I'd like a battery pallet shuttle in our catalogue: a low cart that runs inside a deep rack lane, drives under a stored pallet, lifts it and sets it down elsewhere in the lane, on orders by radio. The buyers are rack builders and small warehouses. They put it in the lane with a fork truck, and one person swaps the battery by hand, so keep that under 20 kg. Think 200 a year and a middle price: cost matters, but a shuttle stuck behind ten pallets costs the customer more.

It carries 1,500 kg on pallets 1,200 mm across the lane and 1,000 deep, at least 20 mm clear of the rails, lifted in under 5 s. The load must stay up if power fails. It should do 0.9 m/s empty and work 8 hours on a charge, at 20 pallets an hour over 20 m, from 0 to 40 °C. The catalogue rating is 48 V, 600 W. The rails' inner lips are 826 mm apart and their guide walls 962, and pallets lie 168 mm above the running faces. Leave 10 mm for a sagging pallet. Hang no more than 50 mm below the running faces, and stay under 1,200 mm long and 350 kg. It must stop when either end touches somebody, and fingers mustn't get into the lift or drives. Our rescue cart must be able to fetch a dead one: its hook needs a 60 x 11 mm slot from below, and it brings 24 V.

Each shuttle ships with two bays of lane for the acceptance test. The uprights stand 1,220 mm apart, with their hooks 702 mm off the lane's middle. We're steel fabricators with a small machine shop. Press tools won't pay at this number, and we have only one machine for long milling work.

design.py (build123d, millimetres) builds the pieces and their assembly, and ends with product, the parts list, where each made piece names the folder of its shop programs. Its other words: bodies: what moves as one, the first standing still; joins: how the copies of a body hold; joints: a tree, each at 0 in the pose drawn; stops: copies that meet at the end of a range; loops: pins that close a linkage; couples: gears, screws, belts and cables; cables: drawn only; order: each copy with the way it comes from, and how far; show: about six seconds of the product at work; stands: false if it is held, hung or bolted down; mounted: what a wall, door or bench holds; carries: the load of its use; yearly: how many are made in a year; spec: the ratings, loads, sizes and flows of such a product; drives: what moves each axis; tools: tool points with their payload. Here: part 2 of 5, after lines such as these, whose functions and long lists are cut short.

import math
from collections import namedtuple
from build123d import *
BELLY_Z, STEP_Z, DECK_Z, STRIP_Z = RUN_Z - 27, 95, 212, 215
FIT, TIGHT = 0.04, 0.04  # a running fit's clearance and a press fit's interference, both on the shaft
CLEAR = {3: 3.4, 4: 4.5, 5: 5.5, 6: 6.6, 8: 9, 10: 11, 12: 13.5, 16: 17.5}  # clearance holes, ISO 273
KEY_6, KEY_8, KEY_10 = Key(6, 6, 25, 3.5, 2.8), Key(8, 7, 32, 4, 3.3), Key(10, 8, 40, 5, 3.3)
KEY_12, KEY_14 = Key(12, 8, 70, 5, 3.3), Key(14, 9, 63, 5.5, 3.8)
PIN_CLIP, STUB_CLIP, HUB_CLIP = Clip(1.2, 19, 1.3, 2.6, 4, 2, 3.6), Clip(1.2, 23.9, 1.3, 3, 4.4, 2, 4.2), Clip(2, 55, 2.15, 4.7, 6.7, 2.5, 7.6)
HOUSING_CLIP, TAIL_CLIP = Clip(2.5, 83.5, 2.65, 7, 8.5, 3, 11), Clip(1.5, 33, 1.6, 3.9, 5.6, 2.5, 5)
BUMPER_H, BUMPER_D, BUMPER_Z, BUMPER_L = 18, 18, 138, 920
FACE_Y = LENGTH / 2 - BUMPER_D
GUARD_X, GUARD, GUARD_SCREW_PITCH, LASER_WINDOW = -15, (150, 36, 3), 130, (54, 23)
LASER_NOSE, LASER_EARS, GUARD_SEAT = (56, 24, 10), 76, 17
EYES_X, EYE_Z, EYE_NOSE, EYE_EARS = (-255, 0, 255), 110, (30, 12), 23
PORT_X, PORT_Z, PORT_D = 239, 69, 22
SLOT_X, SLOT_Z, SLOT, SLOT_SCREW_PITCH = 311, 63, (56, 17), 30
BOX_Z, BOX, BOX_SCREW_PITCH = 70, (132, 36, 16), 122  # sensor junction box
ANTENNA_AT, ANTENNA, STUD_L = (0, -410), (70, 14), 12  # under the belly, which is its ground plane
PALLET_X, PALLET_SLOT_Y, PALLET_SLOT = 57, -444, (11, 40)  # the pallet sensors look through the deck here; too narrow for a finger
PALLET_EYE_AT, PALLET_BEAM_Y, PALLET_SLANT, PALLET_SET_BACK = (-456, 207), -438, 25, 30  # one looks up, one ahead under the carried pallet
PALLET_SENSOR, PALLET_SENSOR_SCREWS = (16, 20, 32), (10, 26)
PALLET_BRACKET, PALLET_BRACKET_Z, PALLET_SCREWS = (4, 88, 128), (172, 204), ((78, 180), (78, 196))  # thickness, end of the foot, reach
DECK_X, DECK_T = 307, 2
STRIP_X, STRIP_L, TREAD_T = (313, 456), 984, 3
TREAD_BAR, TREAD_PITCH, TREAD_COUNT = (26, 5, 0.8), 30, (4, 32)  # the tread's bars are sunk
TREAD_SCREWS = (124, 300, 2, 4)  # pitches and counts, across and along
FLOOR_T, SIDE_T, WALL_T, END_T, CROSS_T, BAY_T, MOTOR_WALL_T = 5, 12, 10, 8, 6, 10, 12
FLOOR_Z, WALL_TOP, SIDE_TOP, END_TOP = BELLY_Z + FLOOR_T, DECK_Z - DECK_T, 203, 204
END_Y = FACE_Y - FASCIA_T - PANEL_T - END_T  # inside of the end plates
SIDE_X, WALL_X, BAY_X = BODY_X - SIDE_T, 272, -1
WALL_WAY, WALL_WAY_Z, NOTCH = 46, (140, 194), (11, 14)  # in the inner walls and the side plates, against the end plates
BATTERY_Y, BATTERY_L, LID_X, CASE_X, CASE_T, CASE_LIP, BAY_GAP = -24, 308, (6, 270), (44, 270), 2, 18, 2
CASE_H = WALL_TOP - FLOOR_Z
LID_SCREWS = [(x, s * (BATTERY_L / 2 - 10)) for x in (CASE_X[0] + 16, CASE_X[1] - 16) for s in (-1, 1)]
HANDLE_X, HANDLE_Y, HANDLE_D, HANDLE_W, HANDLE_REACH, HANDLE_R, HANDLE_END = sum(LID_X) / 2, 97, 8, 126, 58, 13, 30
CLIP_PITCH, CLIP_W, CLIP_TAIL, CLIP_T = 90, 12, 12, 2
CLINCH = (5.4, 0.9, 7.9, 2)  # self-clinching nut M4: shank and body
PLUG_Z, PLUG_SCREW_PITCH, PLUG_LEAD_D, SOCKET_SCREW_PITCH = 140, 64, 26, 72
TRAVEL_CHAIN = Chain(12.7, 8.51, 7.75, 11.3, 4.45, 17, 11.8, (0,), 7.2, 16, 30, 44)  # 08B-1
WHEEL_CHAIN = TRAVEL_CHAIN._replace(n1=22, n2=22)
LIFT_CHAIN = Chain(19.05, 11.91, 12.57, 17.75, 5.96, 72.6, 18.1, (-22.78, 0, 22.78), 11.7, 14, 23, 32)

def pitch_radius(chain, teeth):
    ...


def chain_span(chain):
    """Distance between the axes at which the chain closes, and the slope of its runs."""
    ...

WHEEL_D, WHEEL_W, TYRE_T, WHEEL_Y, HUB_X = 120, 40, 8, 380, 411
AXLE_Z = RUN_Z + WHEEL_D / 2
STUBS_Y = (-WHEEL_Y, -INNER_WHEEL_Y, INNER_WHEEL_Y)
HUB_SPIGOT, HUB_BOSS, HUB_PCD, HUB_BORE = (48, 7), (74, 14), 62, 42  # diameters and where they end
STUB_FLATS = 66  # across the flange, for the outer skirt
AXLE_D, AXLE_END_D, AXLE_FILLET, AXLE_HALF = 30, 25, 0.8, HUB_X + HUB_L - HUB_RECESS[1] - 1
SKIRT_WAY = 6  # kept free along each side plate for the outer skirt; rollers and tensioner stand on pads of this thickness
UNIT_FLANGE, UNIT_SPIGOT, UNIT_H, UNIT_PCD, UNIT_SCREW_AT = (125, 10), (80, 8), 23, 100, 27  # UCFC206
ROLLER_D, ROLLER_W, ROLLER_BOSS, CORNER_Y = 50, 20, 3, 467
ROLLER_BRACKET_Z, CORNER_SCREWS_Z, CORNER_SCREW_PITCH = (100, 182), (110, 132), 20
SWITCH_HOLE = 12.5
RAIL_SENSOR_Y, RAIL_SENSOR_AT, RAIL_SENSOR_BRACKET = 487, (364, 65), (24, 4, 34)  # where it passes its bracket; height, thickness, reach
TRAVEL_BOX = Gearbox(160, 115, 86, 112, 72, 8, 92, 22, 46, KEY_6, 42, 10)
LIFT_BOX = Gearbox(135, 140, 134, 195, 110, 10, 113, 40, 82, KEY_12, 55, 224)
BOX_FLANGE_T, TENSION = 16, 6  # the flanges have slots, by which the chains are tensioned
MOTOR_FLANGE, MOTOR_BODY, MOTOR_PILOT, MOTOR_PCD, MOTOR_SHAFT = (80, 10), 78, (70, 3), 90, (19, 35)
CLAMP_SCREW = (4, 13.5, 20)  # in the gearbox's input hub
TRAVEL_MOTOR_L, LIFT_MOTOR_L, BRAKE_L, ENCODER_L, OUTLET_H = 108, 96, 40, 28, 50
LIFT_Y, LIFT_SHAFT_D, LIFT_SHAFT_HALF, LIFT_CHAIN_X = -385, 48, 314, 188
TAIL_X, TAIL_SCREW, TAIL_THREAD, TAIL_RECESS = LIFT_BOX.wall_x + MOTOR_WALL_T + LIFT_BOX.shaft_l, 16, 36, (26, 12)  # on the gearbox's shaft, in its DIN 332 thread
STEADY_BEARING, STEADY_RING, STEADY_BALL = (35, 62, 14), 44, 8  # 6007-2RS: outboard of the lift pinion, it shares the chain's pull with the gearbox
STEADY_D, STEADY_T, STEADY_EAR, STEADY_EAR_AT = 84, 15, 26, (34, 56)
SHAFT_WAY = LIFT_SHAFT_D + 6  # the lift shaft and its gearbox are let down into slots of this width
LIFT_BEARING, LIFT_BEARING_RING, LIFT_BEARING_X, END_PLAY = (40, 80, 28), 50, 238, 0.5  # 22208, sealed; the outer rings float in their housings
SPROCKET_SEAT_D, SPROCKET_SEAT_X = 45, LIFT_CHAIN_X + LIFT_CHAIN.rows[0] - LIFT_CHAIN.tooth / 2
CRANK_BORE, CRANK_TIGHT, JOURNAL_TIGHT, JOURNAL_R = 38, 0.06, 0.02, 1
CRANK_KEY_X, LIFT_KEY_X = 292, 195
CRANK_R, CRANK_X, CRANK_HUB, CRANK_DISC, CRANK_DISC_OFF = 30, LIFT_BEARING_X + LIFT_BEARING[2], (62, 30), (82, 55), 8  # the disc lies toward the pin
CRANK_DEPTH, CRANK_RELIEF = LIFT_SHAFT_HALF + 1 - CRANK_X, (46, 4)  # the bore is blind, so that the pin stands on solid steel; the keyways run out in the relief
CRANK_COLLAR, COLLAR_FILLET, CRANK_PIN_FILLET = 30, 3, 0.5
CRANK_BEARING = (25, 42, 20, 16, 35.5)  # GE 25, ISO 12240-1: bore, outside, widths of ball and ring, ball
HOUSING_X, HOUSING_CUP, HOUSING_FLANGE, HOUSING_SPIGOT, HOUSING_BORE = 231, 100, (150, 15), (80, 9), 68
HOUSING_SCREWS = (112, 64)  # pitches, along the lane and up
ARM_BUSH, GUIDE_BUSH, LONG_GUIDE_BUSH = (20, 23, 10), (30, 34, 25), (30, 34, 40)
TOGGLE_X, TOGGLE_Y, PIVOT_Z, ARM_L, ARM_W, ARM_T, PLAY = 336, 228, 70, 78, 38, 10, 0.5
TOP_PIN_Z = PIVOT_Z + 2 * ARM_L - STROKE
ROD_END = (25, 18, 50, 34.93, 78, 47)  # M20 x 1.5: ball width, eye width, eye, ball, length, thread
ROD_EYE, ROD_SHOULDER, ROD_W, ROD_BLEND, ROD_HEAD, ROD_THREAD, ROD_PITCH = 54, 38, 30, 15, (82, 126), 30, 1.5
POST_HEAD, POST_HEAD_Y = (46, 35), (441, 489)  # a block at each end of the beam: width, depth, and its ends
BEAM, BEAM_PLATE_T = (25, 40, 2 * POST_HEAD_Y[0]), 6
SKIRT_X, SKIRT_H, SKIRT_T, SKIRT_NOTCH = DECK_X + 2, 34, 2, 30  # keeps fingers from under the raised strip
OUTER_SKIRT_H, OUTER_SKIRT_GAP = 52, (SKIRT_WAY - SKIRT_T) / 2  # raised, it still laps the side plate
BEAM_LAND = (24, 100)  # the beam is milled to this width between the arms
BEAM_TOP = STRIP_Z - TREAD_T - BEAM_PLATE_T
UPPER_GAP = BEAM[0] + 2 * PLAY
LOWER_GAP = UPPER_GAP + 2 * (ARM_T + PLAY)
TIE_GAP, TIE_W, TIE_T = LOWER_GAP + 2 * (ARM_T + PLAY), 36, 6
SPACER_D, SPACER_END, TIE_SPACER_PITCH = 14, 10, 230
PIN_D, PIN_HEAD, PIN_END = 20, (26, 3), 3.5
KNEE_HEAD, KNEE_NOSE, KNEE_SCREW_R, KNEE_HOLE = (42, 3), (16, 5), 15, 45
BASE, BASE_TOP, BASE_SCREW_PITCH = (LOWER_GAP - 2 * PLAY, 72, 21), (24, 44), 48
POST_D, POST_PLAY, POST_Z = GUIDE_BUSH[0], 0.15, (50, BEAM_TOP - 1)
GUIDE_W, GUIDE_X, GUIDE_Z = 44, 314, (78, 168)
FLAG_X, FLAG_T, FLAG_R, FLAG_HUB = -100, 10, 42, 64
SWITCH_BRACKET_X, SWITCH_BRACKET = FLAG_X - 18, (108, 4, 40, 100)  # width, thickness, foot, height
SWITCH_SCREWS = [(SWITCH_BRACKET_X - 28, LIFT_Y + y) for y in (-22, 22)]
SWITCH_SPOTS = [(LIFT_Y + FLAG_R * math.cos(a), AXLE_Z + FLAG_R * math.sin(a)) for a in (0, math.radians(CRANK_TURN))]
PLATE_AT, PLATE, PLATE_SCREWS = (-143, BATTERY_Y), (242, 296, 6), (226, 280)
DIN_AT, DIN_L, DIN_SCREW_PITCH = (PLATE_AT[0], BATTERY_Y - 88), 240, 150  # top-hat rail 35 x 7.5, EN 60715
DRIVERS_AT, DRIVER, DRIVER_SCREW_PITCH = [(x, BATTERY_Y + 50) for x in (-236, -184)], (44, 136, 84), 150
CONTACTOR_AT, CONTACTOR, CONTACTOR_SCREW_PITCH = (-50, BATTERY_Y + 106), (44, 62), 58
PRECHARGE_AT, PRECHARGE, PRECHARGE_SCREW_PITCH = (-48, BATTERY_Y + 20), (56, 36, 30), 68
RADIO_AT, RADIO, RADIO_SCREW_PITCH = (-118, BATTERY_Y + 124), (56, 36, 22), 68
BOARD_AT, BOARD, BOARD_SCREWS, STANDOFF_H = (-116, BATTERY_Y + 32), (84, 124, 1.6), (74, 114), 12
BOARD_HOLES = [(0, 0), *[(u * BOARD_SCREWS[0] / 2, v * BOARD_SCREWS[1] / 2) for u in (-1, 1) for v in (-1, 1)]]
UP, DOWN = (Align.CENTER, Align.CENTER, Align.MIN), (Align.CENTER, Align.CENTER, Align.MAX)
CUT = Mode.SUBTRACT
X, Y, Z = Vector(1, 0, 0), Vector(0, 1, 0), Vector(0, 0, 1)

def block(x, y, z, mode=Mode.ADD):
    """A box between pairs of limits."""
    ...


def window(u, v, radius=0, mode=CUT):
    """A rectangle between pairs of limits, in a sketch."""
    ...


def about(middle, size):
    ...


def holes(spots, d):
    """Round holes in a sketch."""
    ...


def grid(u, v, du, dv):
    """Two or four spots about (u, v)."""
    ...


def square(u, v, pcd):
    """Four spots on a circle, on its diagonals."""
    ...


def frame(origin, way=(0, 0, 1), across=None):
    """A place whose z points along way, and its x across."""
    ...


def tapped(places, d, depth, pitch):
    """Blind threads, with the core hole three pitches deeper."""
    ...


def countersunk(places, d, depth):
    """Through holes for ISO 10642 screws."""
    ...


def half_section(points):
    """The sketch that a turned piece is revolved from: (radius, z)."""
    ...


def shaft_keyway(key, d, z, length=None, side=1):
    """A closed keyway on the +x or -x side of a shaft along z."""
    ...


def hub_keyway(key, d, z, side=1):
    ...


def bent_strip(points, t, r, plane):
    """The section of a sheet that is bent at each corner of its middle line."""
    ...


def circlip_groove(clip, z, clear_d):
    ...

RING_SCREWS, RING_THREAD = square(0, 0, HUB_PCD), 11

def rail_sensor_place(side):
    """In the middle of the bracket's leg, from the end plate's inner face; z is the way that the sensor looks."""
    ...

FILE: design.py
def rail_sensor_bracket(side):
    """Its bend is slanted, so that its leg stands square to the sensor."""
    h, t, reach = RAIL_SENSOR_BRACKET
    look = Plane(rail_sensor_place(side)).z_dir
    slant = Plane((side * RAIL_SENSOR_AT[0], 0, RAIL_SENSOR_AT[1]), look, look.cross(Y))
    neck = [slant.from_local_coords((-5 * t, 0, side * v)) for v in about(0, h)]
    (heel, toe), (low, top) = about(side * SLOT_X, side * (SLOT_SCREW_PITCH + h)), about(SLOT_Z, h)
    with BuildPart() as bracket:
        with BuildSketch(Plane.XZ):
            with BuildLine():
                Polyline((heel, top), (heel, low), (toe, low), *[(p.X, p.Z) for p in neck], close=True)
            make_face()
        extrude(amount=t, dir=Y)
        extrude(bent_strip([(-5 * t, t / 2), (0, t / 2), (0, reach)], t, t, slant), amount=h / 2, both=True)
        with Locations(*[frame((x, t, SLOT_Z), Y) for x in about(side * SLOT_X, SLOT_SCREW_PITCH)]):
            Hole(CLEAR[8] / 2, t)
        with Locations(rail_sensor_place(side)):
            Cylinder(SWITCH_HOLE / 2, t, mode=CUT)
    return bracket.part


def make_left_sensor_bracket():
    return rail_sensor_bracket(-1)


def make_right_sensor_bracket():
    return rail_sensor_bracket(1)


PALLET_WAY = Vector(0, -1, 0).rotate(Axis.X, -PALLET_SLANT)
PALLET_PLACES = {"Pallet eye": Pos(PALLET_X, *PALLET_EYE_AT),
                 "Pallet laser": frame(Vector(PALLET_X, PALLET_BEAM_Y, DECK_Z) - PALLET_WAY * PALLET_SET_BACK, PALLET_WAY)}
PALLET_WEB_X = PALLET_X - PALLET_SENSOR[0] / 2 - PALLET_BRACKET[0]
PALLET_SENSOR_SEATS = [at * frame((PALLET_WEB_X - PALLET_X, 0, -z), -X) for at in PALLET_PLACES.values() for z in PALLET_SENSOR_SCREWS]


def make_pallet_bracket():
    """Carries both pallet sensors of one end."""
    (t, foot, reach), (low, top) = PALLET_BRACKET, PALLET_BRACKET_Z
    x, y = PALLET_WEB_X + t / 2, t / 2 - END_Y
    with BuildPart() as bracket:
        extrude(bent_strip([(foot, y), (x, y), (x, reach - END_Y)], t, t, Plane.XY.offset(low)), amount=top - low, dir=Z)
        with Locations(*PALLET_SENSOR_SEATS):
            Hole(CLEAR[3] / 2, t)
        with Locations(*[frame((u, t - END_Y, z), Y) for u, z in PALLET_SCREWS]):
            Hole(2, t)
    return bracket.part


# ================================================================ lift
LIFT_KEYWAYS = [(KEY_10, CRANK_BORE, -CRANK_KEY_X), (KEY_10, CRANK_BORE, CRANK_KEY_X), (KEY_14, SPROCKET_SEAT_D, LIFT_KEY_X)]  # two keys at each


def lift_shaft_outline():
    """From the middle to one end: body, sprocket's seat, journal, crank's seat."""
    seat, journal, end = (SPROCKET_SEAT_D - FIT) / 2, (LIFT_BEARING[0] + JOURNAL_TIGHT) / 2, (CRANK_BORE + CRANK_TIGHT) / 2
    return [(LIFT_SHAFT_D / 2, SPROCKET_SEAT_X), (seat, SPROCKET_SEAT_X), (seat, LIFT_BEARING_X - 0.3), (seat - 0.3, LIFT_BEARING_X),
            (journal, LIFT_BEARING_X), (journal, CRANK_X - 3), (end, CRANK_X), (end, LIFT_SHAFT_HALF - 2), (end - 0.6, LIFT_SHAFT_HALF)]


def make_lift_shaft():
    half = lift_shaft_outline()
    with BuildPart() as shaft:
        with BuildSketch(Plane.XZ) as section:
            with BuildLine():
                Polyline((0, -LIFT_SHAFT_HALF), *[(r, -z) for r, z in half[::-1]], *half, (0, LIFT_SHAFT_HALF), close=True)
            make_face()
            fillet(section.vertices().filter_by(lambda v: math.dist((v.X, abs(v.Y)), half[4]) < FIT), JOURNAL_R)
        revolve(axis=Axis.Z)
        for key, d, z in LIFT_KEYWAYS:
            for side in (-1, 1):
                shaft_keyway(key, d, z, side=side)
    return shaft.part


TAIL_SEAT = WALL_X - (STEADY_T + STEADY_BEARING[2]) / 2 - TAIL_X
TAIL_GROOVE = TAIL_SEAT + STEADY_BEARING[2]


def tail_outline():
    r, journal, end = (LIFT_BOX.shaft - JOURNAL_TIGHT) / 2, (STEADY_BEARING[0] + JOURNAL_TIGHT / 2) / 2, TAIL_GROOVE + 5
    return [(r - 0.5, 0), (r, 0.5), (r, TAIL_SEAT), (journal, TAIL_SEAT), (journal, end - 1), (journal - 0.5, end)]


def make_tail_spindle():
    """Lengthens the lift gearbox's shaft to the steady bearing; the pinion's bore centres it."""
    outline, way, recess = tail_outline(), CLEAR[TAIL_SCREW] / 2, TAIL_RECESS[0] / 2
    with BuildPart() as spindle:
        revolve(half_section([(way, 0), *outline, (recess, outline[-1][1]), (recess, TAIL_RECESS[1]), (way, TAIL_RECESS[1])]), Axis.Z)
        circlip_groove(TAIL_CLIP, TAIL_GROOVE, STEADY_BEARING[0] + 1)
    return spindle.part


STEADY_EARS = grid(-STEADY_EAR_AT[0], 0, 0, 2 * STEADY_EAR_AT[1])


def make_steady_plate():
    """It follows the gearbox, and is screwed to the inner wall when the chain is tensioned (in service, with the strips raised); the bearing's outer ring floats in it."""
    with BuildPart() as plate:
        with BuildSketch() as face:
            Circle(STEADY_D / 2)
            for ear in STEADY_EARS:
                SlotCenterPoint(Vector(ear) / 2, ear, STEADY_EAR)
            fillet(face.vertices().filter_by(lambda v: abs(math.hypot(v.X, v.Y) - STEADY_D / 2) < FIT and v.X < 0), 8)
            holes([(0, 0)], STEADY_BEARING[1])
            holes(STEADY_EARS, 10)
        extrude(amount=STEADY_T)
    return plate.part


CRANK_SEAT = TOGGLE_X - CRANK_BEARING[2] / 2 - CRANK_X  # where the bearing's ball is clamped
CRANK_TOP = CRANK_SEAT + CRANK_BEARING[2] - PLAY
CRANK_PIN, CRANK_THREAD = CRANK_BEARING[0] - FIT, 16


def crank_outline():
    nose, hub = LIFT_BEARING_RING / 2, CRANK_HUB[0] / 2
    return [(nose, 0), (nose, 1), (hub - 0.5, 1), (hub, 1.5), (hub, CRANK_HUB[1])]


def make_crank():
    """Pressed on against its bearing; the pin lies on +x, the keyways on both sides of it."""
    r = CRANK_BORE / 2
    with BuildPart() as crank:
        revolve(half_section([(r, 1), (r + 1, 0), *crank_outline(), (r, CRANK_HUB[1])]), Axis.Z)
        with Locations((CRANK_DISC_OFF, 0, CRANK_HUB[1])):
            Cylinder(CRANK_DISC[0] / 2, CRANK_DISC[1] - CRANK_HUB[1], align=UP)
        for d, low, top, root in ((CRANK_COLLAR, CRANK_DISC[1], CRANK_SEAT, COLLAR_FILLET), (CRANK_PIN, CRANK_SEAT, CRANK_TOP, CRANK_PIN_FILLET)):
            with Locations((CRANK_R, 0, low)):
                Cylinder(d / 2, top - low, align=UP)
            fillet(crank.edges().filter_by(GeomType.CIRCLE).filter_by_position(Axis.Z, low - FIT, low + FIT).sort_by(SortBy.RADIUS)[0], root)
        chamfer(crank.edges().group_by(Axis.Z)[-1], 0.5)
        Cylinder(r, CRANK_DEPTH, align=UP, mode=CUT)
        with Locations((0, 0, CRANK_DEPTH)):
            Cylinder(CRANK_RELIEF[0] / 2, CRANK_RELIEF[1], align=DOWN, mode=CUT)
        block(about(0, KEY_10.w), about(0, CRANK_BORE + 2 * KEY_10.hub), (0, CRANK_DEPTH), CUT)
        tapped([Pos(CRANK_R, 0, CRANK_TOP)], 8, CRANK_THREAD, 1.25)
    return crank.part


ROD_SEAT = CRANK_BEARING[1] - JOURNAL_TIGHT


def rod_outline():
    with BuildSketch(mode=Mode.PRIVATE) as outline:
        Circle(ROD_EYE / 2)
        window((0, ROD_HEAD[1]), about(0, ROD_W), mode=Mode.ADD)
        fillet(outline.vertices().filter_by(lambda v: 0 < v.X < ROD_EYE / 2), ROD_BLEND)
    return outline.sketch


def make_crank_rod():
    """Its bearing is pressed in from +z. Its length is set in half turns of the rod end, and locked by the thin nut."""
    _, _, t, ring, _ = CRANK_BEARING
    with BuildPart() as rod:
        extrude(rod_outline(), amount=t / 2, both=True)
        block(ROD_HEAD, about(0, ROD_W), about(0, ROD_W))
        Hole(ROD_SHOULDER / 2)
        with Locations((0, 0, -ring / 2)):
            Cylinder(ROD_SEAT / 2, t, align=UP, mode=CUT)
        tapped([frame((ROD_HEAD[1], 0, 0), X)], PIN_D, ROD_THREAD, ROD_PITCH)
    return rod.part


HOUSING_FACE, HOUSING_GROOVE = WALL_X - HOUSING_X, LIFT_BEARING_X - END_PLAY - HOUSING_CLIP.slot - HOUSING_X


def housing_outline():
    """Outside from the cup's mouth to the spigot's end, and the bore back again."""
    cup, flange, spigot, way, seat = HOUSING_CUP / 2, HOUSING_FLANGE[0] / 2, HOUSING_SPIGOT[0] / 2, HOUSING_BORE / 2, LIFT_BEARING[1] / 2 + 0.01
    back, length, shoulder = HOUSING_FACE - HOUSING_FLANGE[1], HOUSING_FACE + HOUSING_SPIGOT[1], CRANK_X + END_PLAY - HOUSING_X
    return ([(cup - 1, 0), (cup, 1), (cup, back), (flange, back), (flange, HOUSING_FACE - 1), (flange - 1, HOUSING_FACE),
             (spigot, HOUSING_FACE), (spigot, length - 1), (spigot - 1, length)],
            [(way, length), (way, shoulder), (seat, shoulder), (seat, 1), (seat + 1, 0)])


def make_crank_housing():
    outside, inside = housing_outline()
    with BuildPart() as housing:
        revolve(half_section(outside + inside), Axis.Z)
        circlip_groove(HOUSING_CLIP, HOUSING_GROOVE, LIFT_BEARING[1] - 1)
        with Locations(*grid(0, 0, *HOUSING_SCREWS)):
            Hole(5)
    return housing.part


BASE_THREAD = 14


def base_outline():
    half = [(BASE[1] / 2, 0), (BASE[1] / 2, BASE[2]), (BASE_TOP[0] / 2, BASE_TOP[1])]
    return half + [(-y, z) for y, z in half[::-1]]


def make_toggle_base():
    with BuildPart() as base:
        with BuildSketch(Plane.YZ):
            with BuildLine():
                Polyline(*base_outline(), close=True)
            make_face()
            holes([(0, PIVOT_Z - FLOOR_Z)], PIN_D)
        extrude(amount=BASE[0] / 2, both=True)
        tapped([frame((0, y, 0), (0, 0, -1)) for y in about(0, BASE_SCREW_PITCH)], 10, BASE_THREAD, 1.5)
    return base.part


def make_toggle_arm():
    """Faced on both sides to within 0.05: the pairs nest, and the pins' circlips lie against them."""
    with BuildPart() as arm:
        with BuildSketch():
            SlotCenterToCenter(ARM_L, ARM_W)
            holes(grid(0, 0, ARM_L, 0), ARM_BUSH[1])
            holes([(0, 0)], SPACER_END)
        extrude(amount=ARM_T)
    return arm.part


def spacer_outline(gap, t=ARM_T):
    """From the middle to one end."""
    end, r = gap / 2 + t - PLAY, (SPACER_END + TIGHT) / 2
    return [(SPACER_D / 2, gap / 2), (r, gap / 2), (r, end - 1), (r - 0.4, end)]


def spacer(gap, t=ARM_T):
    half = spacer_outline(gap, t)
    with BuildPart() as stay:
        revolve(half_section([(0, -half[-1][1]), *[(r, -z) for r, z in half[::-1]], *half, (0, half[-1][1])]), Axis.Z)
    return stay.part


def make_upper_spacer():
    return spacer(UPPER_GAP)


def make_lower_spacer():
    return spacer(LOWER_GAP)


def make_tie_spacer():
    return spacer(TIE_GAP, TIE_T)


TOP_GRIP, BASE_GRIP, KNEE_GRIP = UPPER_GAP + 2 * ARM_T, LOWER_GAP + 2 * ARM_T, TIE_GAP + 2 * TIE_T


def pin_outline(grip):
    r, head, end = (PIN_D - FIT) / 2, PIN_HEAD[0] / 2, grip + PLAY + PIN_END
    return [(head, -PIN_HEAD[1]), (head, 0), (r, 0), (r, end - 0.7), (r - 0.7, end)]


def pin(grip):
    outline = pin_outline(grip)
    with BuildPart() as pivot:
        revolve(half_section([(0, outline[0][1]), *outline, (0, outline[-1][1])]), Axis.Z)
        circlip_groove(PIN_CLIP, grip + PLAY, PIN_D + 1)
    return pivot.part


def make_top_pin():
    return pin(TOP_GRIP)


def make_base_pin():
    return pin(BASE_GRIP)


def knee_pin_outline():
    r, head = (PIN_D - FIT) / 2, KNEE_HEAD[0] / 2
    return [(head, -KNEE_HEAD[1]), (head, 0), (r, 0), (r, KNEE_GRIP), (KNEE_NOSE[0] / 2, KNEE_GRIP + KNEE_NOSE[1])]


def make_knee_pin():
    """Its nose draws the arms and the rod end into line; its head is screwed to the outer tie bar."""
    outline = knee_pin_outline()
    with BuildPart() as pivot:
        revolve(half_section([(0, outline[0][1]), *outline, (0, outline[-1][1])]), Axis.Z)
        countersunk([frame((KNEE_SCREW_R, 0, -KNEE_HEAD[1]), -Z)], 4, KNEE_HEAD[1])
    return pivot.part


def make_tie_bar():
    with BuildPart() as bar:
        with BuildSketch():
            SlotCenterToCenter(2 * TOGGLE_Y, TIE_W)
            holes(grid(0, 0, 2 * TOGGLE_Y, 0), PIN_D)
            holes(grid(0, 0, TIE_SPACER_PITCH, 0), SPACER_END)
            holes(grid(0, 0, 2 * (TOGGLE_Y - KNEE_SCREW_R), 0), 4)
        extrude(amount=TIE_T)
        with Locations(*[(x, 0, TIE_T) for x in (-TOGGLE_Y, TOGGLE_Y)]):
            CounterSinkHole(PIN_D / 2, PIN_D / 2 + PLAY, TIE_T, 90)
    return bar.part


def make_lift_beam():
    with BuildPart() as beam:
        Box(BEAM[0], BEAM[2], BEAM[1], align=DOWN)
        with Locations(*grid(0, 0, BEAM[0], 2 * TOGGLE_Y)):
            Box(BEAM[0] - BEAM_LAND[0], BEAM_LAND[1], BEAM[1], align=DOWN, mode=CUT)
        with Locations(*[frame((0, y, TOP_PIN_Z - BEAM_TOP), (1, 0, 0)) for y in (-TOGGLE_Y, TOGGLE_Y)]):
            Cylinder(PIN_D / 2, BEAM[0], mode=CUT)
    return beam.part


def make_post_head():
    """Welded to the beam's end and under the plate; both of a strip are then bored in one setting."""
    with BuildPart() as head:
        block(about(0, POST_HEAD[0]), [y - CORNER_Y for y in POST_HEAD_Y], (-POST_HEAD[1], 0))
        Hole(POST_D / 2)
    return head.part


def make_skirt():
    x, y, tip = SKIRT_X + SKIRT_T / 2 - TOGGLE_X, (STRIP_L - SKIRT_T) / 2, STRIP_X[1] - TOGGLE_X - 3
    with BuildPart() as skirt:
        extrude(bent_strip([(tip, -y), (x, -y), (x, y), (tip, y)], SKIRT_T, SKIRT_T, Plane.XY), amount=SKIRT_H, dir=-Z)
        with BuildSketch(Plane.YZ.offset(x)):  # round the top pins' heads
            with Locations(*grid(0, TOP_PIN_Z - BEAM_TOP - SKIRT_H / 2, 2 * TOGGLE_Y, 0)):
                SlotCenterToCenter(SKIRT_H, SKIRT_NOTCH, rotation=90)
        extrude(amount=SKIRT_T, both=True, mode=CUT)
    return skirt.part


def make_outer_skirt():
    """Hangs outside the side plate, and shuts the gap over it through the whole stroke."""
    with BuildPart() as skirt:
        with BuildSketch(Plane.YZ) as face:
            window(about(0, STRIP_L - 2 * SKIRT_T), (-OUTER_SKIRT_H, 0), mode=Mode.ADD)
            for y in (*STUBS_Y, WHEEL_Y):  # over the stub axles' flanges
                window(about(y, STUB_FLATS + 2 * SKIRT_WAY), about(AXLE_Z - BEAM_TOP, STUB_FLATS + 2 * OUTER_SKIRT_GAP), 3)
            fillet(face.vertices().group_by(Axis.Y)[0], 3)
        extrude(amount=SKIRT_T)
    return skirt.part


def make_beam_plate():
    middle = sum(STRIP_X) / 2
    with BuildPart() as plate:
        with BuildSketch():
            window((SKIRT_X - middle, STRIP_X[1] - middle), about(0, STRIP_L), 3, mode=Mode.ADD)
            holes(grid(TOGGLE_X - middle, 0, 0, 2 * CORNER_Y), POST_D + 1)  # the boring head runs out here
            with GridLocations(*TREAD_SCREWS):
                Circle(2, mode=CUT)
        extrude(amount=BEAM_PLATE_T)
    return plate.part


def tread_bars(rows):
    """Middle and angle of each bar of a chequer pattern."""
    across, along = TREAD_COUNT
    return [((i - (across - 1) / 2) * TREAD_PITCH, (k - (along - 1) / 2) * TREAD_PITCH, 45 if (i + k) % 2 else -45) for k in range(rows) for i in range(across)]


def make_tread_strip():
    with BuildPart() as strip:
        with BuildSketch():
            RectangleRounded(STRIP_X[1] - STRIP_X[0], STRIP_L, 3)
        extrude(amount=TREAD_T)
        with BuildSketch(Plane.XY.offset(TREAD_T)):
            with Locations(*[Location((x, y), angle) for x, y, angle in tread_bars(TREAD_COUNT[1])]):
                SlotOverall(*TREAD_BAR[:2])
        extrude(amount=-TREAD_BAR[2], mode=CUT)
        countersunk([Pos(0, 0, TREAD_T) * p for p in GridLocations(*TREAD_SCREWS).locations], 4, TREAD_T)
    return strip.part


def post_outline():
    """It keeps its whole section into the head, where it is pressed."""
    r, seat, (low, top), head = (POST_D - POST_PLAY) / 2, (POST_D + TIGHT) / 2, POST_Z, BEAM_TOP - POST_HEAD[1]
    return [(r - 1, low), (r, low + 3), (r, head - 2), (seat, head), (seat, top - 2), (seat - 0.6, top)]


def make_guide_post():
    with BuildPart() as post:
        revolve(half_section([(0, POST_Z[0]), *post_outline(), (0, POST_Z[1])]), Axis.Z)
    return post.part


GUIDE_THREAD = 18


def make_guide_block():
    with BuildPart() as guide:
        block((GUIDE_X - TOGGLE_X, SIDE_X - TOGGLE_X), about(0, GUIDE_W), GUIDE_Z)
        with Locations((0, 0, GUIDE_Z[1])):
            Hole(GUIDE_BUSH[1] / 2)
        tapped([frame((SIDE_X - TOGGLE_X, y, z), (1, 0, 0)) for y in about(0, CORNER_SCREW_PITCH) for z in CORNER_SCREWS_Z], 8, GUIDE_THREAD, 1.25)
    return guide.part


def make_lift_flag():
    with BuildPart() as flag:
        with BuildSketch():
            Circle(FLAG_HUB / 2)
            with Locations((FLAG_R / 2, 0)):
                SlotCenterToCenter(FLAG_R, 18)
            Circle(LIFT_SHAFT_D / 2 + 0.15, mode=CUT)
        extrude(amount=FLAG_T)
        with Locations(frame((0, FLAG_HUB / 2, FLAG_T / 2), (0, 1, 0))):
            Hole(3, FLAG_HUB / 2)
    return flag.part


def make_switch_bracket():
    w, t, foot, h = SWITCH_BRACKET
    with BuildPart() as bracket:
        extrude(bent_strip([(-foot, t / 2), (-t / 2, t / 2), (-t / 2, h)], t, t, Plane.XZ), amount=w / 2, both=True)
        with BuildSketch(Plane.YZ):
            with Locations(*[(y - LIFT_Y, z - FLOOR_Z) for y, z in SWITCH_SPOTS]):
                Circle(SWITCH_HOLE / 2)
            with Locations((0, h)):
                SlotCenterToCenter(2 * (h + FLOOR_Z - AXLE_Z), SHAFT_WAY, rotation=90)
        extrude(amount=-t, mode=CUT)
        with Locations(*[(x - SWITCH_BRACKET_X, y - LIFT_Y, t) for x, y in SWITCH_SCREWS]):
            Hole(CLEAR[5] / 2, t)
    return bracket.part


# ================================================================ battery
def make_battery_case():
    y, low, top = BATTERY_L / 2 - CASE_T / 2, CASE_T / 2, CASE_H - CASE_T / 2
    lip = BATTERY_L / 2 - CASE_LIP
    with BuildPart() as case:
        section = bent_strip([(-lip, top), (-y, top), (-y, low), (y, low), (y, top), (lip, top)], CASE_T, CASE_T, Plane.YZ.offset(CASE_X[0] + CASE_T))
        extrude(section, amount=CASE_X[1] - CASE_X[0] - 2 * CASE_T, dir=(1, 0, 0))
        with Locations(*[(x, y, CASE_H) for x, y in LID_SCREWS]):
            Hole(CLINCH[0] / 2, CASE_T)
    return case.part


def battery_side(plug):
    with BuildPart() as side:
        with BuildSketch(Plane.YZ):
            window(about(0, BATTERY_L), (0, CASE_H), 2 * CASE_T, mode=Mode.ADD)
            if plug:
                holes([(0, PLUG_Z + 42 - FLOOR_Z)], PLUG_LEAD_D)
                holes(grid(0, PLUG_Z + 42 - FLOOR_Z, PLUG_SCREW_PITCH, 0), CLEAR[4])
        extrude(amount=CASE_T)
    return side.part


def make_battery_side():
    return battery_side(False)


def make_battery_plug_side():
    return battery_side(True)


CLIP_SCREWS = grid(HANDLE_X, 0, CLIP_PITCH, 2 * (HANDLE_Y + CLIP_TAIL))


def make_battery_lid():
    with BuildPart() as lid:
        with BuildSketch():
            window(LID_X, about(0, BATTERY_L), 3, mode=Mode.ADD)
            holes(LID_SCREWS, CLEAR[4])
            holes(CLIP_SCREWS, CLINCH[0])
        extrude(amount=DECK_T)
    return lid.part


def make_handle():
    half = [(HANDLE_W / 2, HANDLE_REACH), (HANDLE_W / 2, 0), (HANDLE_W / 2 - HANDLE_END, 0)]
    with BuildPart() as handle:
        with BuildLine() as path:
            FilletPolyline(*[(-x, y) for x, y in half[::-1]], *half, radius=HANDLE_R)
        with BuildSketch(Plane.YZ.offset(HANDLE_END - HANDLE_W / 2)):
            Circle(HANDLE_D / 2)
        sweep(path=path.line)
    return handle.part


# ================================================================ electrics
STANDOFFS_AT = [(BOARD_AT[0] + x, BOARD_AT[1] + y) for x, y in BOARD_HOLES]
PLATE_THREADS = [*grid(*DIN_AT, DIN_SCREW_PITCH, 0), *grid(*CONTACTOR_AT, 0, CONTACTOR_SCREW_PITCH), *grid(*RADIO_AT, RADIO_SCREW_PITCH, 0),
                 *grid(*PRECHARGE_AT, 0, PRECHARGE_SCREW_PITCH), *[spot for at in DRIVERS_AT for spot in grid(*at, 0, DRIVER_SCREW_PITCH)]]


def make_electrical_plate():
    with BuildPart() as plate:
        with BuildSketch():
            window(about(PLATE_AT[0], PLATE[0]), about(PLATE_AT[1], PLATE[1]), 5, mode=Mode.ADD)
            holes(grid(*PLATE_AT, *PLATE_SCREWS), CLEAR[5])
            holes(PLATE_THREADS, 4)
            holes(STANDOFFS_AT, 3)
        extrude(amount=PLATE[2])
    return plate.part


def make_interface_board():
    with BuildPart() as board:
        with BuildSketch():
            RectangleRounded(*BOARD[:2], 3)
            holes(BOARD_HOLES, 3.2)
        extrude(amount=BOARD[2])
    return board.part


# ================================================================ standard parts
def hexagon(af, z, height, mode=Mode.ADD):
    with BuildSketch(Plane.XY.offset(z), mode=Mode.PRIVATE) as section:
        RegularPolygon(af / 2, 6, major_radius=False)
    extrude(section.sketch, amount=height, mode=mode)


def make_cap_screw(d, length):  # ISO 4762
    head, socket = {4: (7, 3), 6: (10, 5), 8: (13, 6), 10: (16, 8), 16: (24, 14)}[d]
    with BuildPart() as screw:
        Cylinder(head / 2, d, align=UP)
        Cylinder(d / 2, length, align=DOWN)
        hexagon(socket, d, -d / 2, CUT)
    return screw.part

def make_button_screw(d, length):  # ISO 7380
    head, height, socket = {3: (5.7, 1.65, 2), 4: (7.6, 2.2, 2.5), 5: (9.5, 2.75, 3), 6: (10.5, 3.3, 4), 8: (14, 4.4, 5), 10: (17.5, 5.5, 6)}[d]
    with BuildPart() as screw:
        with BuildSketch(Plane.XZ):
            with BuildLine():
                Polyline((0.65 * socket, height), (0, height), (0, -length), (d / 2, -length), (d / 2, 0), (head / 2, 0), (head / 2, 0.15 * height))
                RadiusArc((head / 2, 0.15 * height), (0.65 * socket, height), -0.6 * head)
            make_face()
        revolve(axis=Axis.Z)
        hexagon(socket, height, -0.6 * height, CUT)
    return screw.part


def make_countersunk_screw(d, length):  # ISO 10642
    with BuildPart() as screw:
        revolve(half_section([(0, 0), (1.12 * d, 0), (d / 2, -0.62 * d), (d / 2, -length), (0, -length)]), Axis.Z)
        hexagon({3: 2, 4: 2.5, 5: 3, 8: 5}[d], 0, -0.4 * d, CUT)
    return screw.part


def make_hex_bolt(d, length):  # ISO 4017
    af, height = {8: (13, 5.3), 10: (16, 6.4)}[d]
    with BuildPart() as bolt:
        hexagon(af, 0, height)
        Cylinder(d / 2, length, align=DOWN)
    return bolt.part


def make_set_screw(d, length):  # ISO 4026
    with BuildPart() as screw:
        Cylinder(d / 2, length, align=DOWN)
        chamfer(screw.edges().group_by(Axis.Z)[0], 0.6)
        hexagon(d / 2, 0, -2, CUT)
    return screw.part


def make_nut(d, af, height):
    with BuildPart() as nut:
        hexagon(af, 0, height)
        Hole(d / 2)
    return nut.part


def make_clinch_nut():
    with BuildPart() as nut:
        Cylinder(CLINCH[2] / 2, CLINCH[3], align=UP)
        Cylinder(CLINCH[0] / 2, CLINCH[1], align=DOWN)
        Hole(2)
    return nut.part


def make_washer(bore, outside, t):
    with BuildPart() as washer:
        Cylinder(outside / 2, t, align=UP)
        Hole(bore / 2)
    return washer.part


def make_bush(bore, outside, length):
    with BuildPart() as bush:
        Cylinder((outside + TIGHT) / 2, length, align=UP)
        chamfer(bush.edges().filter_by(GeomType.CIRCLE), 0.4)
        Hole(bore / 2)
    return bush.part


def make_key(key):
    with BuildPart() as bar:
        with BuildSketch():
            SlotOverall(key.length, key.w)
        extrude(amount=key.h)
    return bar.part


def make_shaft_circlip(clip):  # DIN 471
    r, apart = clip.groove / 2, clip.gap + 2 * clip.hole
    with BuildPart() as ring:
        with BuildSketch():
            with Locations((0, 0.2 * clip.width)):
                Circle(r + 0.8 * clip.width)
            window(about(0, apart + 2 * clip.hole), (-0.6 * r, -2 * r), mode=Mode.ADD)
            Circle(r + clip.lug, mode=Mode.INTERSECT)
            Circle(r, mode=CUT)
            window(about(0, clip.gap), (0, -2 * r))
            holes(grid(0, -math.sqrt((r + clip.lug - clip.hole) ** 2 - apart**2 / 4), apart, 0), clip.hole)
        extrude(amount=clip.t)
    return ring.part


def make_bore_circlip(clip):  # DIN 472
    r, apart = clip.groove / 2, clip.gap + 2 * clip.hole
    with BuildPart() as ring:
        with BuildSketch():
            Circle(r)
            holes([(0, -0.2 * clip.width)], 2 * r - 1.6 * clip.width)
            window(about(0, apart + 2 * clip.hole), (clip.lug + 1 - r, -r), mode=Mode.ADD)
            Circle(r, mode=Mode.INTERSECT)
            window(about(0, clip.gap), (0, -r))
            holes(grid(0, clip.lug / 2 + 1.5 - r, apart, 0), clip.hole)
        extrude(amount=clip.t)
    return ring.part


def make_inner_ring(bearing, ring):
    return make_washer(bearing[0], ring, bearing[2])


def make_outer_ring(bearing, ring):
    with BuildPart() as outer:
        Cylinder(bearing[1] / 2, bearing[2], align=UP)
        Hole(ring / 2 + 0.05)
        with Locations((0, 0, 0), (0, 0, bearing[2])):  # the seals lie a little deep
            Cylinder(bearing[1] / 2 - 4, 0.6, mode=CUT)
    return outer.part


def make_steady_inner_ring():
    """With its row of balls, which keeps the outer ring in place."""
    with BuildPart() as ring:
        add(make_inner_ring(STEADY_BEARING, STEADY_RING))
        with Locations((0, 0, STEADY_BEARING[2] / 2)):
            Torus(sum(STEADY_BEARING[:2]) / 4, STEADY_BALL / 2)
    return ring.part


def make_steady_outer_ring():
    with BuildPart() as ring:
        add(make_outer_ring(STEADY_BEARING, STEADY_RING))
        with Locations((0, 0, STEADY_BEARING[2] / 2)):
            Torus(sum(STEADY_BEARING[:2]) / 4, STEADY_BALL / 2 + 0.05, mode=CUT)
    return ring.part


def make_lift_bearing_inner_ring():
    with BuildPart() as ring:
        add(make_washer(LIFT_BEARING[0], LIFT_BEARING_RING, LIFT_BEARING[2]))
        chamfer(ring.edges().filter_by(GeomType.CIRCLE).group_by(SortBy.RADIUS)[0], JOURNAL_R + 0.1)
    return ring.part


def make_lift_bearing_outer_ring():
    with BuildPart() as ring:
        Cylinder(LIFT_BEARING[1] / 2, LIFT_BEARING[2], align=UP)
        chamfer(ring.edges().filter_by(GeomType.CIRCLE), JOURNAL_R)
        Hole(LIFT_BEARING_RING / 2 + 0.05)
        with Locations((0, 0, 0), (0, 0, LIFT_BEARING[2])):  # the seals lie a little deep
            Cylinder(HOUSING_BORE / 2, 1, mode=CUT)
    return ring.part


def make_bearing_unit():  # UCFC206: housing and outer ring
    with BuildPart() as unit:
        Cylinder(UNIT_SPIGOT[0] / 2 - FIT / 2, UNIT_SPIGOT[1], align=DOWN)
        chamfer(unit.edges().group_by(Axis.Z)[0], 1)
        Cylinder(UNIT_FLANGE[0] / 2, UNIT_FLANGE[1], align=UP)
        with Locations(*square(0, 0, UNIT_PCD)):
            Hole(6)
        with Locations((0, 0, UNIT_FLANGE[1])):
            Cone(39, 37, UNIT_H - UNIT_FLANGE[1], align=UP)
        Hole(19.9)
        Cylinder(31, UNIT_SPIGOT[1], align=DOWN, mode=CUT)
        with Locations((0, 0, UNIT_H)):
            Cylinder(29, 4, align=DOWN, mode=CUT)
    return unit.part


def make_bearing_unit_ring():
    with BuildPart() as ring:
        with Locations((0, 0, -6)):
            Cylinder(19.85, 38, align=UP)
        Hole(AXLE_D / 2)
        with Locations(frame((0, 0, UNIT_SCREW_AT), (1, 0, 0))):
            Cylinder(3, 20, align=UP, mode=CUT)
    return ring.part


def chain_pins(chain):
    """The pins, clockwise from the top of the first sprocket; the second one lies on +x."""
    (span, slope), r1, r2 = chain_span(chain), pitch_radius(chain, chain.n1), pitch_radius(chain, chain.n2)
    run, wrap, tilt = span * math.cos(slope) / chain.pitch, chain.n2 * (0.5 - slope / math.pi), math.degrees(slope)
    pins = []
    for s in range(chain.links):
        if s < run:
            pins.append(Vector(s * chain.pitch, r1).rotate(Axis.Z, -tilt))
        elif s < run + wrap:
            pins.append(Vector(span, 0) + Vector(0, r2).rotate(Axis.Z, -tilt - (s - run) * 360 / chain.n2))
        elif s < 2 * run + wrap:
            pins.append(Vector(span, 0) + Vector((run + wrap - s) * chain.pitch, -r2).rotate(Axis.Z, tilt))
        else:
            pins.append(Vector(0, -r1).rotate(Axis.Z, tilt - (s - 2 * run - wrap) * 360 / chain.n1))
    return pins


def gap_angles(chain):
    """Where a tooth gap of each sprocket points, from the line between their axes."""
    span, slope = chain_span(chain)
    run, top = span * math.cos(slope) / chain.pitch, 90 - math.degrees(slope)
    return top, top + run * 360 / chain.n2


def make_chain(chain):
    pins = chain_pins(chain)
    links = [Location((p + q) / 2, math.degrees(math.atan2(q.Y - p.Y, q.X - p.X))) for p, q in zip(pins, pins[1:] + pins[:1])]
    plate = (chain.outer - chain.inner) / 2
    with BuildPart() as loop:
        with Locations(*pins):
            Cylinder(chain.roller / 2, chain.rows[-1] - chain.rows[0] + chain.outer + plate)
        for k, inside in enumerate((chain.inner / 2, chain.outer / 2 + 0.1)):  # inner, then outer plates
            with BuildSketch(*[Plane.XY.offset(row + z) for row in chain.rows for z in (inside, -inside - plate)]):
                with Locations(*links[k::2]):
                    SlotCenterToCenter(chain.pitch, chain.plate - k)
            extrude(amount=plate)
    return loop.part


def toothed_rims(chain, teeth, gap_at):
    r, seat = pitch_radius(chain, teeth), chain.roller / 2 + 0.15
    with BuildSketch(mode=Mode.PRIVATE) as rim:
        Circle(r + 0.2 * chain.pitch)
        with PolarLocations(r, teeth, gap_at):
            Circle(seat, mode=CUT)
            Polygon((-seat / 2, -0.866 * seat), (seat, -1.73 * seat), (seat, 1.73 * seat), (-seat / 2, 0.866 * seat), align=None, mode=CUT)
    for row in chain.rows:
        extrude(Pos(0, 0, row) * rim.sketch, amount=chain.tooth / 2, both=True)


Sprocket = namedtuple("Sprocket", "chain teeth bore hub top key screw_at screw_angle key_sides", defaults=[(1,)])
TRAVEL_PINION = Sprocket(TRAVEL_CHAIN, TRAVEL_CHAIN.n1, TRAVEL_BOX.shaft, 50, 24.4, KEY_6, 16, 0)
TRAVEL_SPROCKET = Sprocket(TRAVEL_CHAIN, TRAVEL_CHAIN.n2, AXLE_D, 80, 26.4, KEY_8, 17, 0)
LIFT_PINION = Sprocket(LIFT_CHAIN, LIFT_CHAIN.n1, LIFT_BOX.shaft, 63, 48, KEY_12, 33, 0)
LIFT_SPROCKET = Sprocket(LIFT_CHAIN, LIFT_CHAIN.n2, SPROCKET_SEAT_D, 76, 41, KEY_14, 35, 90, (-1, 1))


def make_sprocket(s, gap_at):
    """Bored and keyed; the keyway lies on +x, a second one on -x."""
    low = s.chain.rows[0] - s.chain.tooth / 2
    with BuildPart() as sprocket:
        toothed_rims(s.chain, s.teeth, gap_at)
        with Locations((0, 0, low)):
            Cylinder(s.hub / 2, s.top - low, align=UP)
        Hole(s.bore / 2)
        for side in s.key_sides:
            hub_keyway(s.key, s.bore, (low, s.top), side)
        with Locations(Rot(0, 0, s.screw_angle) * frame((0, 0, s.screw_at), (1, 0, 0))):
            Cylinder(3, s.hub / 2 + 0.5, align=UP, mode=CUT)
    return sprocket.part


def make_wheel_sprocket():
    t = WHEEL_CHAIN.tooth
    with BuildPart() as ring:
        toothed_rims(WHEEL_CHAIN, WHEEL_CHAIN.n1, 0)
        Hole(HUB_SPIGOT[0] / 2)
        countersunk([frame((x, y, -t / 2), (0, 0, -1)) for x, y in RING_SCREWS], 5, t)
    return ring.part


def make_rod_end():
    _, eye_w, eye, ball, length, thread = ROD_END
    with BuildPart() as body:
        with Locations(Rot(90, 0, 0)):
            Cylinder(eye / 2, eye_w)
        fillet(body.edges().filter_by(GeomType.CIRCLE), 2.5)
        revolve(half_section([(0, -21), (11.6, -21), (11.2, -26.5), (PIN_D / 2, thread - length), (PIN_D / 2, -length), (0, -length)]), Axis.Z)
        Sphere(ball / 2 + 0.03, mode=CUT)
    return body.part


def make_ball(bore, d, width):
    """Of a rod end or a spherical plain bearing; its bore lies along y."""
    with BuildPart() as ball:
        Sphere(d / 2)
        Box(d, width, d, mode=Mode.INTERSECT)
        with Locations(Rot(90, 0, 0)):
            Hole(bore / 2)
        chamfer(ball.edges().filter_by(GeomType.CIRCLE).group_by(SortBy.RADIUS)[0], 0.6)
    return ball.part


def make_crank_bearing_ring():
    _, outside, _, width, ball = CRANK_BEARING
    with BuildPart() as ring:
        Cylinder(outside / 2, width, rotation=(90, 0, 0))
        chamfer(ring.edges().filter_by(GeomType.CIRCLE), 0.6)
        Sphere(ball / 2 + 0.03, mode=CUT)
    return ring.part


def make_guide_roller():
    with BuildPart() as roller:
        Cylinder(ROLLER_D / 2, ROLLER_W)
        fillet(roller.edges().filter_by(GeomType.CIRCLE), 3)
        Hole(8.05)
    return roller.part


def make_guide_roller_core():
    with BuildPart() as core:
        Cylinder(8, ROLLER_W + 2 * ROLLER_BOSS)
        Hole(5.05)
    return core.part


# ================================================================ bought drives: the shaft points to +z from the flange's face
def make_gearbox(box):
    with BuildPart() as case:
        with BuildSketch():
            RectangleRounded(box.flange, box.flange, 8)
            with Locations(*grid(0, 0, box.bolt_pitch, box.bolt_pitch)):
                SlotCenterToCenter(TENSION, CLEAR[box.bolt], rotation=90, mode=CUT)
        extrude(amount=-BOX_FLANGE_T)
        Cylinder(box.body / 2, box.length - 30, align=DOWN)
        Cylinder(box.pilot / 2, MOTOR_WALL_T - 2, align=UP)
        with BuildSketch(Plane.XY.offset(-box.length)):  # adapter for the motor
            RectangleRounded(MOTOR_FLANGE[0], MOTOR_FLANGE[0], 6)
        extrude(amount=30)
        with Locations((0, 0, -box.length)):
            Cylinder(MOTOR_PILOT[0] / 2, MOTOR_PILOT[1] + 1, align=UP, mode=CUT)
            Cylinder(20.05, box.length - 30, align=UP, mode=CUT)
            with Locations(*square(0, 0, MOTOR_PCD)):
                Cylinder(3, 15, align=UP, mode=CUT)
        with Locations((0, 0, -30)):
            Cylinder(box.shaft / 2 + 2.55, 30 + MOTOR_WALL_T, align=UP, mode=CUT)
        with Locations(Pos(0, 0, -box.length) * frame(CLAMP_SCREW, X)):  # for the key
            Cylinder(4.5, MOTOR_FLANGE[0], align=UP, mode=CUT)
    return case.part


def make_gearbox_output(box):
    """Planet carrier and output shaft."""
    r, top = box.shaft / 2, MOTOR_WALL_T + box.shaft_l
    shoulder = -30.1 if r + 2.5 < 20 else -29.9
    with BuildPart() as shaft:
        revolve(half_section([(0, 51 - box.length), (20, 51 - box.length), (20, shoulder), (r + 2.5, shoulder), (r + 2.5, MOTOR_WALL_T),
                              (r, MOTOR_WALL_T), (r, top - 1), (r - 1, top), (0, top)]), Axis.Z)
        shaft_keyway(box.key, box.shaft, box.key_at)
        if box is LIFT_BOX:
            tapped([Pos(0, 0, top)], TAIL_SCREW, TAIL_THREAD, 2)
    return shaft.part


def make_gearbox_input():
    """Clamping hub and sun wheel."""
    with BuildPart() as hub:
        with Locations((0, 0, 6)):
            Cylinder(20, 44.5, align=UP)
        Cylinder(MOTOR_SHAFT[0] / 2, MOTOR_SHAFT[1] + 1, align=UP, mode=CUT)
        block(about(0, 1.5), (0, 20), (6, MOTOR_SHAFT[1] + 1), CUT)
        with Locations(frame(CLAMP_SCREW, X)):
            Cylinder(2, 60, mode=CUT)
            Cylinder(CLEAR[4] / 2, CLAMP_SCREW[0], align=DOWN, mode=CUT)
            Cylinder(3.8, 20, align=UP, mode=CUT)
    return hub.part


def motor_section(z, length):
    """A length of the motor's eight-sided body."""
    with BuildSketch(Plane.XY.offset(z), mode=Mode.PRIVATE) as section:
        RegularPolygon(MOTOR_BODY / 2, 8, major_radius=False, rotation=22.5)
    extrude(section.sketch, amount=-length)


def outlet(z):
    """The socket of a cable, on top."""
    block((MOTOR_BODY / 2, OUTLET_H + 7), about(0, 26), about(z, 16))


def make_motor(length):
    """Case and stator."""
    with BuildPart() as case:
        with BuildSketch():
            RectangleRounded(MOTOR_FLANGE[0], MOTOR_FLANGE[0], 6)
            holes(square(0, 0, MOTOR_PCD), CLEAR[6])
        extrude(amount=-MOTOR_FLANGE[1])
        motor_section(0, length)
        Cylinder(MOTOR_PILOT[0] / 2 - FIT, MOTOR_PILOT[1], align=UP)
        outlet(18 - length)
        Hole(10.05)
        with Locations((0, 0, -18)):
            Cylinder(22.5, length - 32, align=DOWN, mode=CUT)
    return case.part


def make_rotor(length):
    r, tip, tail = MOTOR_SHAFT[0] / 2, MOTOR_SHAFT[1], -length - BRAKE_L - ENCODER_L + 8
    with BuildPart() as rotor:
        revolve(half_section([(0, tip), (r, tip), (r, 3), (10, 3), (10, -18.5), (22, -18.5), (22, 14.5 - length), (10, 14.5 - length),
                              (10, -length), (6, -length), (6, tail), (0, tail)]), Axis.Z)
    return rotor.part


def make_motor_brake():
    with BuildPart() as brake:
        motor_section(0, BRAKE_L)
        outlet(-BRAKE_L / 2)
        Hole(6.1)
    return brake.part


def make_motor_encoder():
    with BuildPart() as encoder:
        motor_section(0, ENCODER_L)
        chamfer(encoder.edges().group_by(Axis.Z)[0], 3)
        outlet(-ENCODER_L / 2 + 2)
        Cylinder(6.1, ENCODER_L - 6, align=DOWN, mode=CUT)
    return encoder.part


# ================================================================ bought sensors and controls: they look to +z from the face that they seat on
EAR_T, EYE_BACK, LASER_BACK, PORT_L, SWITCH_L, BARREL_L, LENS_D = 3, 9, 30, 33, 54, 30, 19


def make_eye(nose):
    with BuildPart() as eye:
        with BuildSketch():
            RectangleRounded(max(nose[0], 14), EYE_EARS + 9, 2)
            holes(grid(0, 0, 0, EYE_EARS), CLEAR[4])
        extrude(amount=-EAR_T)
        with BuildSketch(Plane.XY.offset(-EYE_BACK)):
            RectangleRounded(*nose, 1.5)
        extrude(amount=EYE_BACK + FACE_Y - END_Y - 2)
    return eye.part


def make_eye_lens():
    with BuildPart() as lens:
        Cylinder(4.5, 2, align=UP)
        fillet(lens.edges().group_by(Axis.Z)[-1], 1.2)
    return lens.part


def make_laser_sensor():
    w, h, nose = LASER_NOSE
    with BuildPart() as laser:
        with BuildSketch():
            RectangleRounded(LASER_EARS + 10, h, 2)
            holes(grid(0, 0, LASER_EARS, 0), CLEAR[4])
        extrude(amount=-EAR_T)
        with BuildSketch(Plane.XY.offset(-LASER_BACK)):
            RectangleRounded(w, h, 2)
        extrude(amount=LASER_BACK + nose)
        with Locations((-GUARD_X, 0, nose), (GUARD_X, 0, nose)):  # sender and receiver
            Cylinder(7, 2, mode=CUT)
    return laser.part


def make_pallet_sensor():
    with BuildPart() as sensor:
        Box(*PALLET_SENSOR, align=DOWN)
        fillet(sensor.edges().filter_by(Axis.X), 2)
        Cylinder(5, 1, align=DOWN, mode=CUT)
        with Locations(*[frame((-PALLET_SENSOR[0] / 2, 0, -z), -X) for z in PALLET_SENSOR_SCREWS]):
            Hole(1.5, 8)
    return sensor.part


def make_barrel_sensor():
    with BuildPart() as sensor:
        Cylinder(6, SWITCH_L, align=DOWN)
        chamfer(sensor.edges().filter_by(GeomType.CIRCLE), 0.6)
    return sensor.part


def make_collision_sensor():
    with BuildPart() as sensor:
        Cylinder(PORT_D / 2 - 0.3, 2, align=UP)
        chamfer(sensor.edges().group_by(Axis.Z)[-1], 0.6)
        Cylinder(9, PORT_L, align=DOWN)
    return sensor.part


BOX_PORTS = [(x, z) for z in (-8, 8) for x in (-50, -38, -26, -14, 14, 26, 38, 50)]


def make_junction_box():
    with BuildPart() as box:
        with BuildSketch():
            RectangleRounded(*BOX[:2], 3)
            holes(grid(0, 0, BOX_SCREW_PITCH, 0), CLEAR[4])
        extrude(amount=EAR_T)
        Box(BOX_SCREW_PITCH - 10, BOX[1], BOX[2] - 4, align=UP)
        with Locations(*BOX_PORTS):
            Cylinder(4, BOX[2], align=UP)
        Cylinder(8, BOX[2], align=UP)
    return box.part


def bezel():
    """Steel rim and barrel of a 22 mm lamp or button."""
    revolve(half_section([(0, 2.2), (11.7, 2.2), (12.5, 1.4), (12.5, 0), (11, 0), (11, -BARREL_L), (0, -BARREL_L)]), Axis.Z)


def make_lamp():
    with BuildPart() as lamp:
        bezel()
        with Locations((0, 0, -2)):
            Cylinder(LENS_D / 2, 5, align=UP, mode=CUT)
    return lamp.part


def make_lamp_lens():
    with BuildPart() as lens:
        with Locations((0, 0, -2)):
            Cylinder(LENS_D / 2, 6.2, align=UP)
        fillet(lens.edges().group_by(Axis.Z)[-1], 2)
    return lens.part


def make_push_button():
    with BuildPart() as button:
        bezel()
        Cylinder(9, 3, align=UP, mode=CUT)
        Cylinder(8.5, 2.8, align=UP)
        fillet(button.edges().group_by(Axis.Z)[-1], 0.8)
    return button.part


def make_stop_button():
    with BuildPart() as button:
        revolve(half_section([(0, BUMPER_D), (11, BUMPER_D - 0.6), (15, BUMPER_D - 4), (15, 10), (7, 9),
                              (7, 4), (10, 4), (10, 0), (8, 0), (8, -BARREL_L), (0, -BARREL_L)]), Axis.Z)
    return button.part


def make_buzzer():
    with BuildPart() as buzzer:
        revolve(half_section([(0, 1), (2, 1), (2, 6), (9, 6), (10, 5), (10, 0), (8, 0), (8, -BARREL_L), (0, -BARREL_L)]), Axis.Z)
    return buzzer.part


def puck(d, h):
    """A round body on a threaded stud, for a 16 mm hole."""
    with BuildPart(mode=Mode.PRIVATE) as body:
        Cylinder(d / 2, h, align=UP)
        fillet(body.edges().group_by(Axis.Z)[-1], d / 10)
        Cylinder(8, STUD_L, align=DOWN)
    return body.part


def make_antenna():
    return puck(*ANTENNA)


def make_release_socket():
    with BuildPart() as socket:
        add(puck(20, 12))
        with Locations((0, 0, 12)):
            Hole(6, 8)
    return socket.part


# ================================================================ bought electrics
DIN_TOP, DIN_H, DIN_DEPTH, TERMINAL_H = 7.5, 66, 80, 6
DIN_UNITS = {"PLC": (-214, 96), "Safety relay": (-141, 45), "Converter": (-98, 36), "Fuse block": (-51, 54)}  # middle and width


def make_din_rail():
    with BuildPart() as rail:
        half = [(13, 0.5), (13, DIN_TOP - 0.5), (17.5, DIN_TOP - 0.5)]
        extrude(bent_strip([*[(-y, z) for y, z in half[::-1]], *half], 1, 0.8, Plane.YZ), amount=DIN_L / 2, both=True)
        with Locations(*grid(0, 0, DIN_SCREW_PITCH, 0)):
            Hole(CLEAR[4] / 2)
    return rail.part


def make_din_unit(name):
    """A housing that snaps on the rail, with a row of terminals along each edge."""
    w = DIN_UNITS[name][1]
    with BuildPart() as unit:
        block(about(0, w), about(0, DIN_DEPTH), (3, DIN_H))
        block(about(0, w), about(0, 44), (DIN_H, DIN_H + 10))
        for y in about(0, DIN_DEPTH - 16):
            block(about(0, w - 2), about(y, 10), (DIN_H, DIN_H + TERMINAL_H))
        block(about(0, w), about(0, 35.2), (DIN_TOP - 1.05, DIN_TOP), CUT)
        block(about(0, w), about(0, 33.8), (0, DIN_TOP), CUT)
    return unit.part


def make_servo_driver():
    w, length, h = DRIVER
    with BuildPart() as driver:
        with BuildSketch():
            RectangleRounded(w, DRIVER_SCREW_PITCH + 12, 3)
            holes(grid(0, 0, 0, DRIVER_SCREW_PITCH), CLEAR[4])
        extrude(amount=EAR_T)
        Box(w, length, h, align=UP)
        for z in range(12, h - 10, 9):  # cooling ribs
            block((-w / 2, 8 - w / 2), about(0, length), (z, z + 5), CUT)
        block(about(0, 30), about(0, length - 10), (h, h + TERMINAL_H))
    return driver.part


def make_contactor():
    d, h = CONTACTOR
    with BuildPart() as contactor:
        with BuildSketch():
            SlotCenterToCenter(CONTACTOR_SCREW_PITCH, 16, rotation=90)
            holes(grid(0, 0, 0, CONTACTOR_SCREW_PITCH), CLEAR[4])
        extrude(amount=EAR_T)
        Cylinder(d / 2, h, align=UP)
        with Locations((-12, 0, h), (12, 0, h)):
            Cylinder(8, TERMINAL_H, align=UP)
    return contactor.part


def make_module(size, pitch):
    """A closed box with an ear at each end."""
    with BuildPart() as module:
        with BuildSketch():
            RectangleRounded(pitch + 12, size[1], 3)
            holes(grid(0, 0, pitch, 0), CLEAR[4])
        extrude(amount=EAR_T)
        Box(*size, align=UP)
    return module.part


def make_standoff(d, af, length, stud, depth):
    with BuildPart() as standoff:
        hexagon(af, 0, length)
        Cylinder(d / 2, stud, align=DOWN)
        with Locations((0, 0, length)):
            Hole(d / 2, depth)
    return standoff.part


def make_grommet(way, wall):
    with BuildPart() as grommet:
        for more, t in ((8, wall + 4), (0, wall)):
            with BuildSketch():
                SlotOverall(way[0] + 8, way[1] + 8)
                SlotOverall(*[size - more / 2 for size in way], mode=CUT)
            extrude(amount=t / 2, both=True, mode=Mode.ADD if more else CUT)
    return grommet.part


def make_edge_trim():
    """Sits on the sill of an inner wall's cable way."""
    with BuildPart() as trim:
        with BuildSketch(Plane.XZ):
            window(about(0, WALL_T + 4), (-10, 2), 1.5, mode=Mode.ADD)
            window(about(0, WALL_T), (-10, 0))
        extrude(amount=WALL_WAY / 2 - 6, both=True)
    return trim.part


def make_split_grommet():
    """Fills a side plate's notch round a cap sensor's lead."""
    with BuildPart() as grommet:
        for lip, x, t in ((0, -SIDE_T / 2, SIDE_T), (1, SIDE_T / 2, 1.5), (1, -SIDE_T / 2, -1.5)):
            with BuildSketch(Plane.YZ.offset(x)):
                RectangleRounded(2 * (NOTCH[0] + lip), NOTCH[1] + 2 * lip, 4 + lip)
                window((-2 * NOTCH[0], 0), about(0, 2 * NOTCH[1]))
                holes([(6, 0)], 4)
            extrude(amount=t)
    return grommet.part
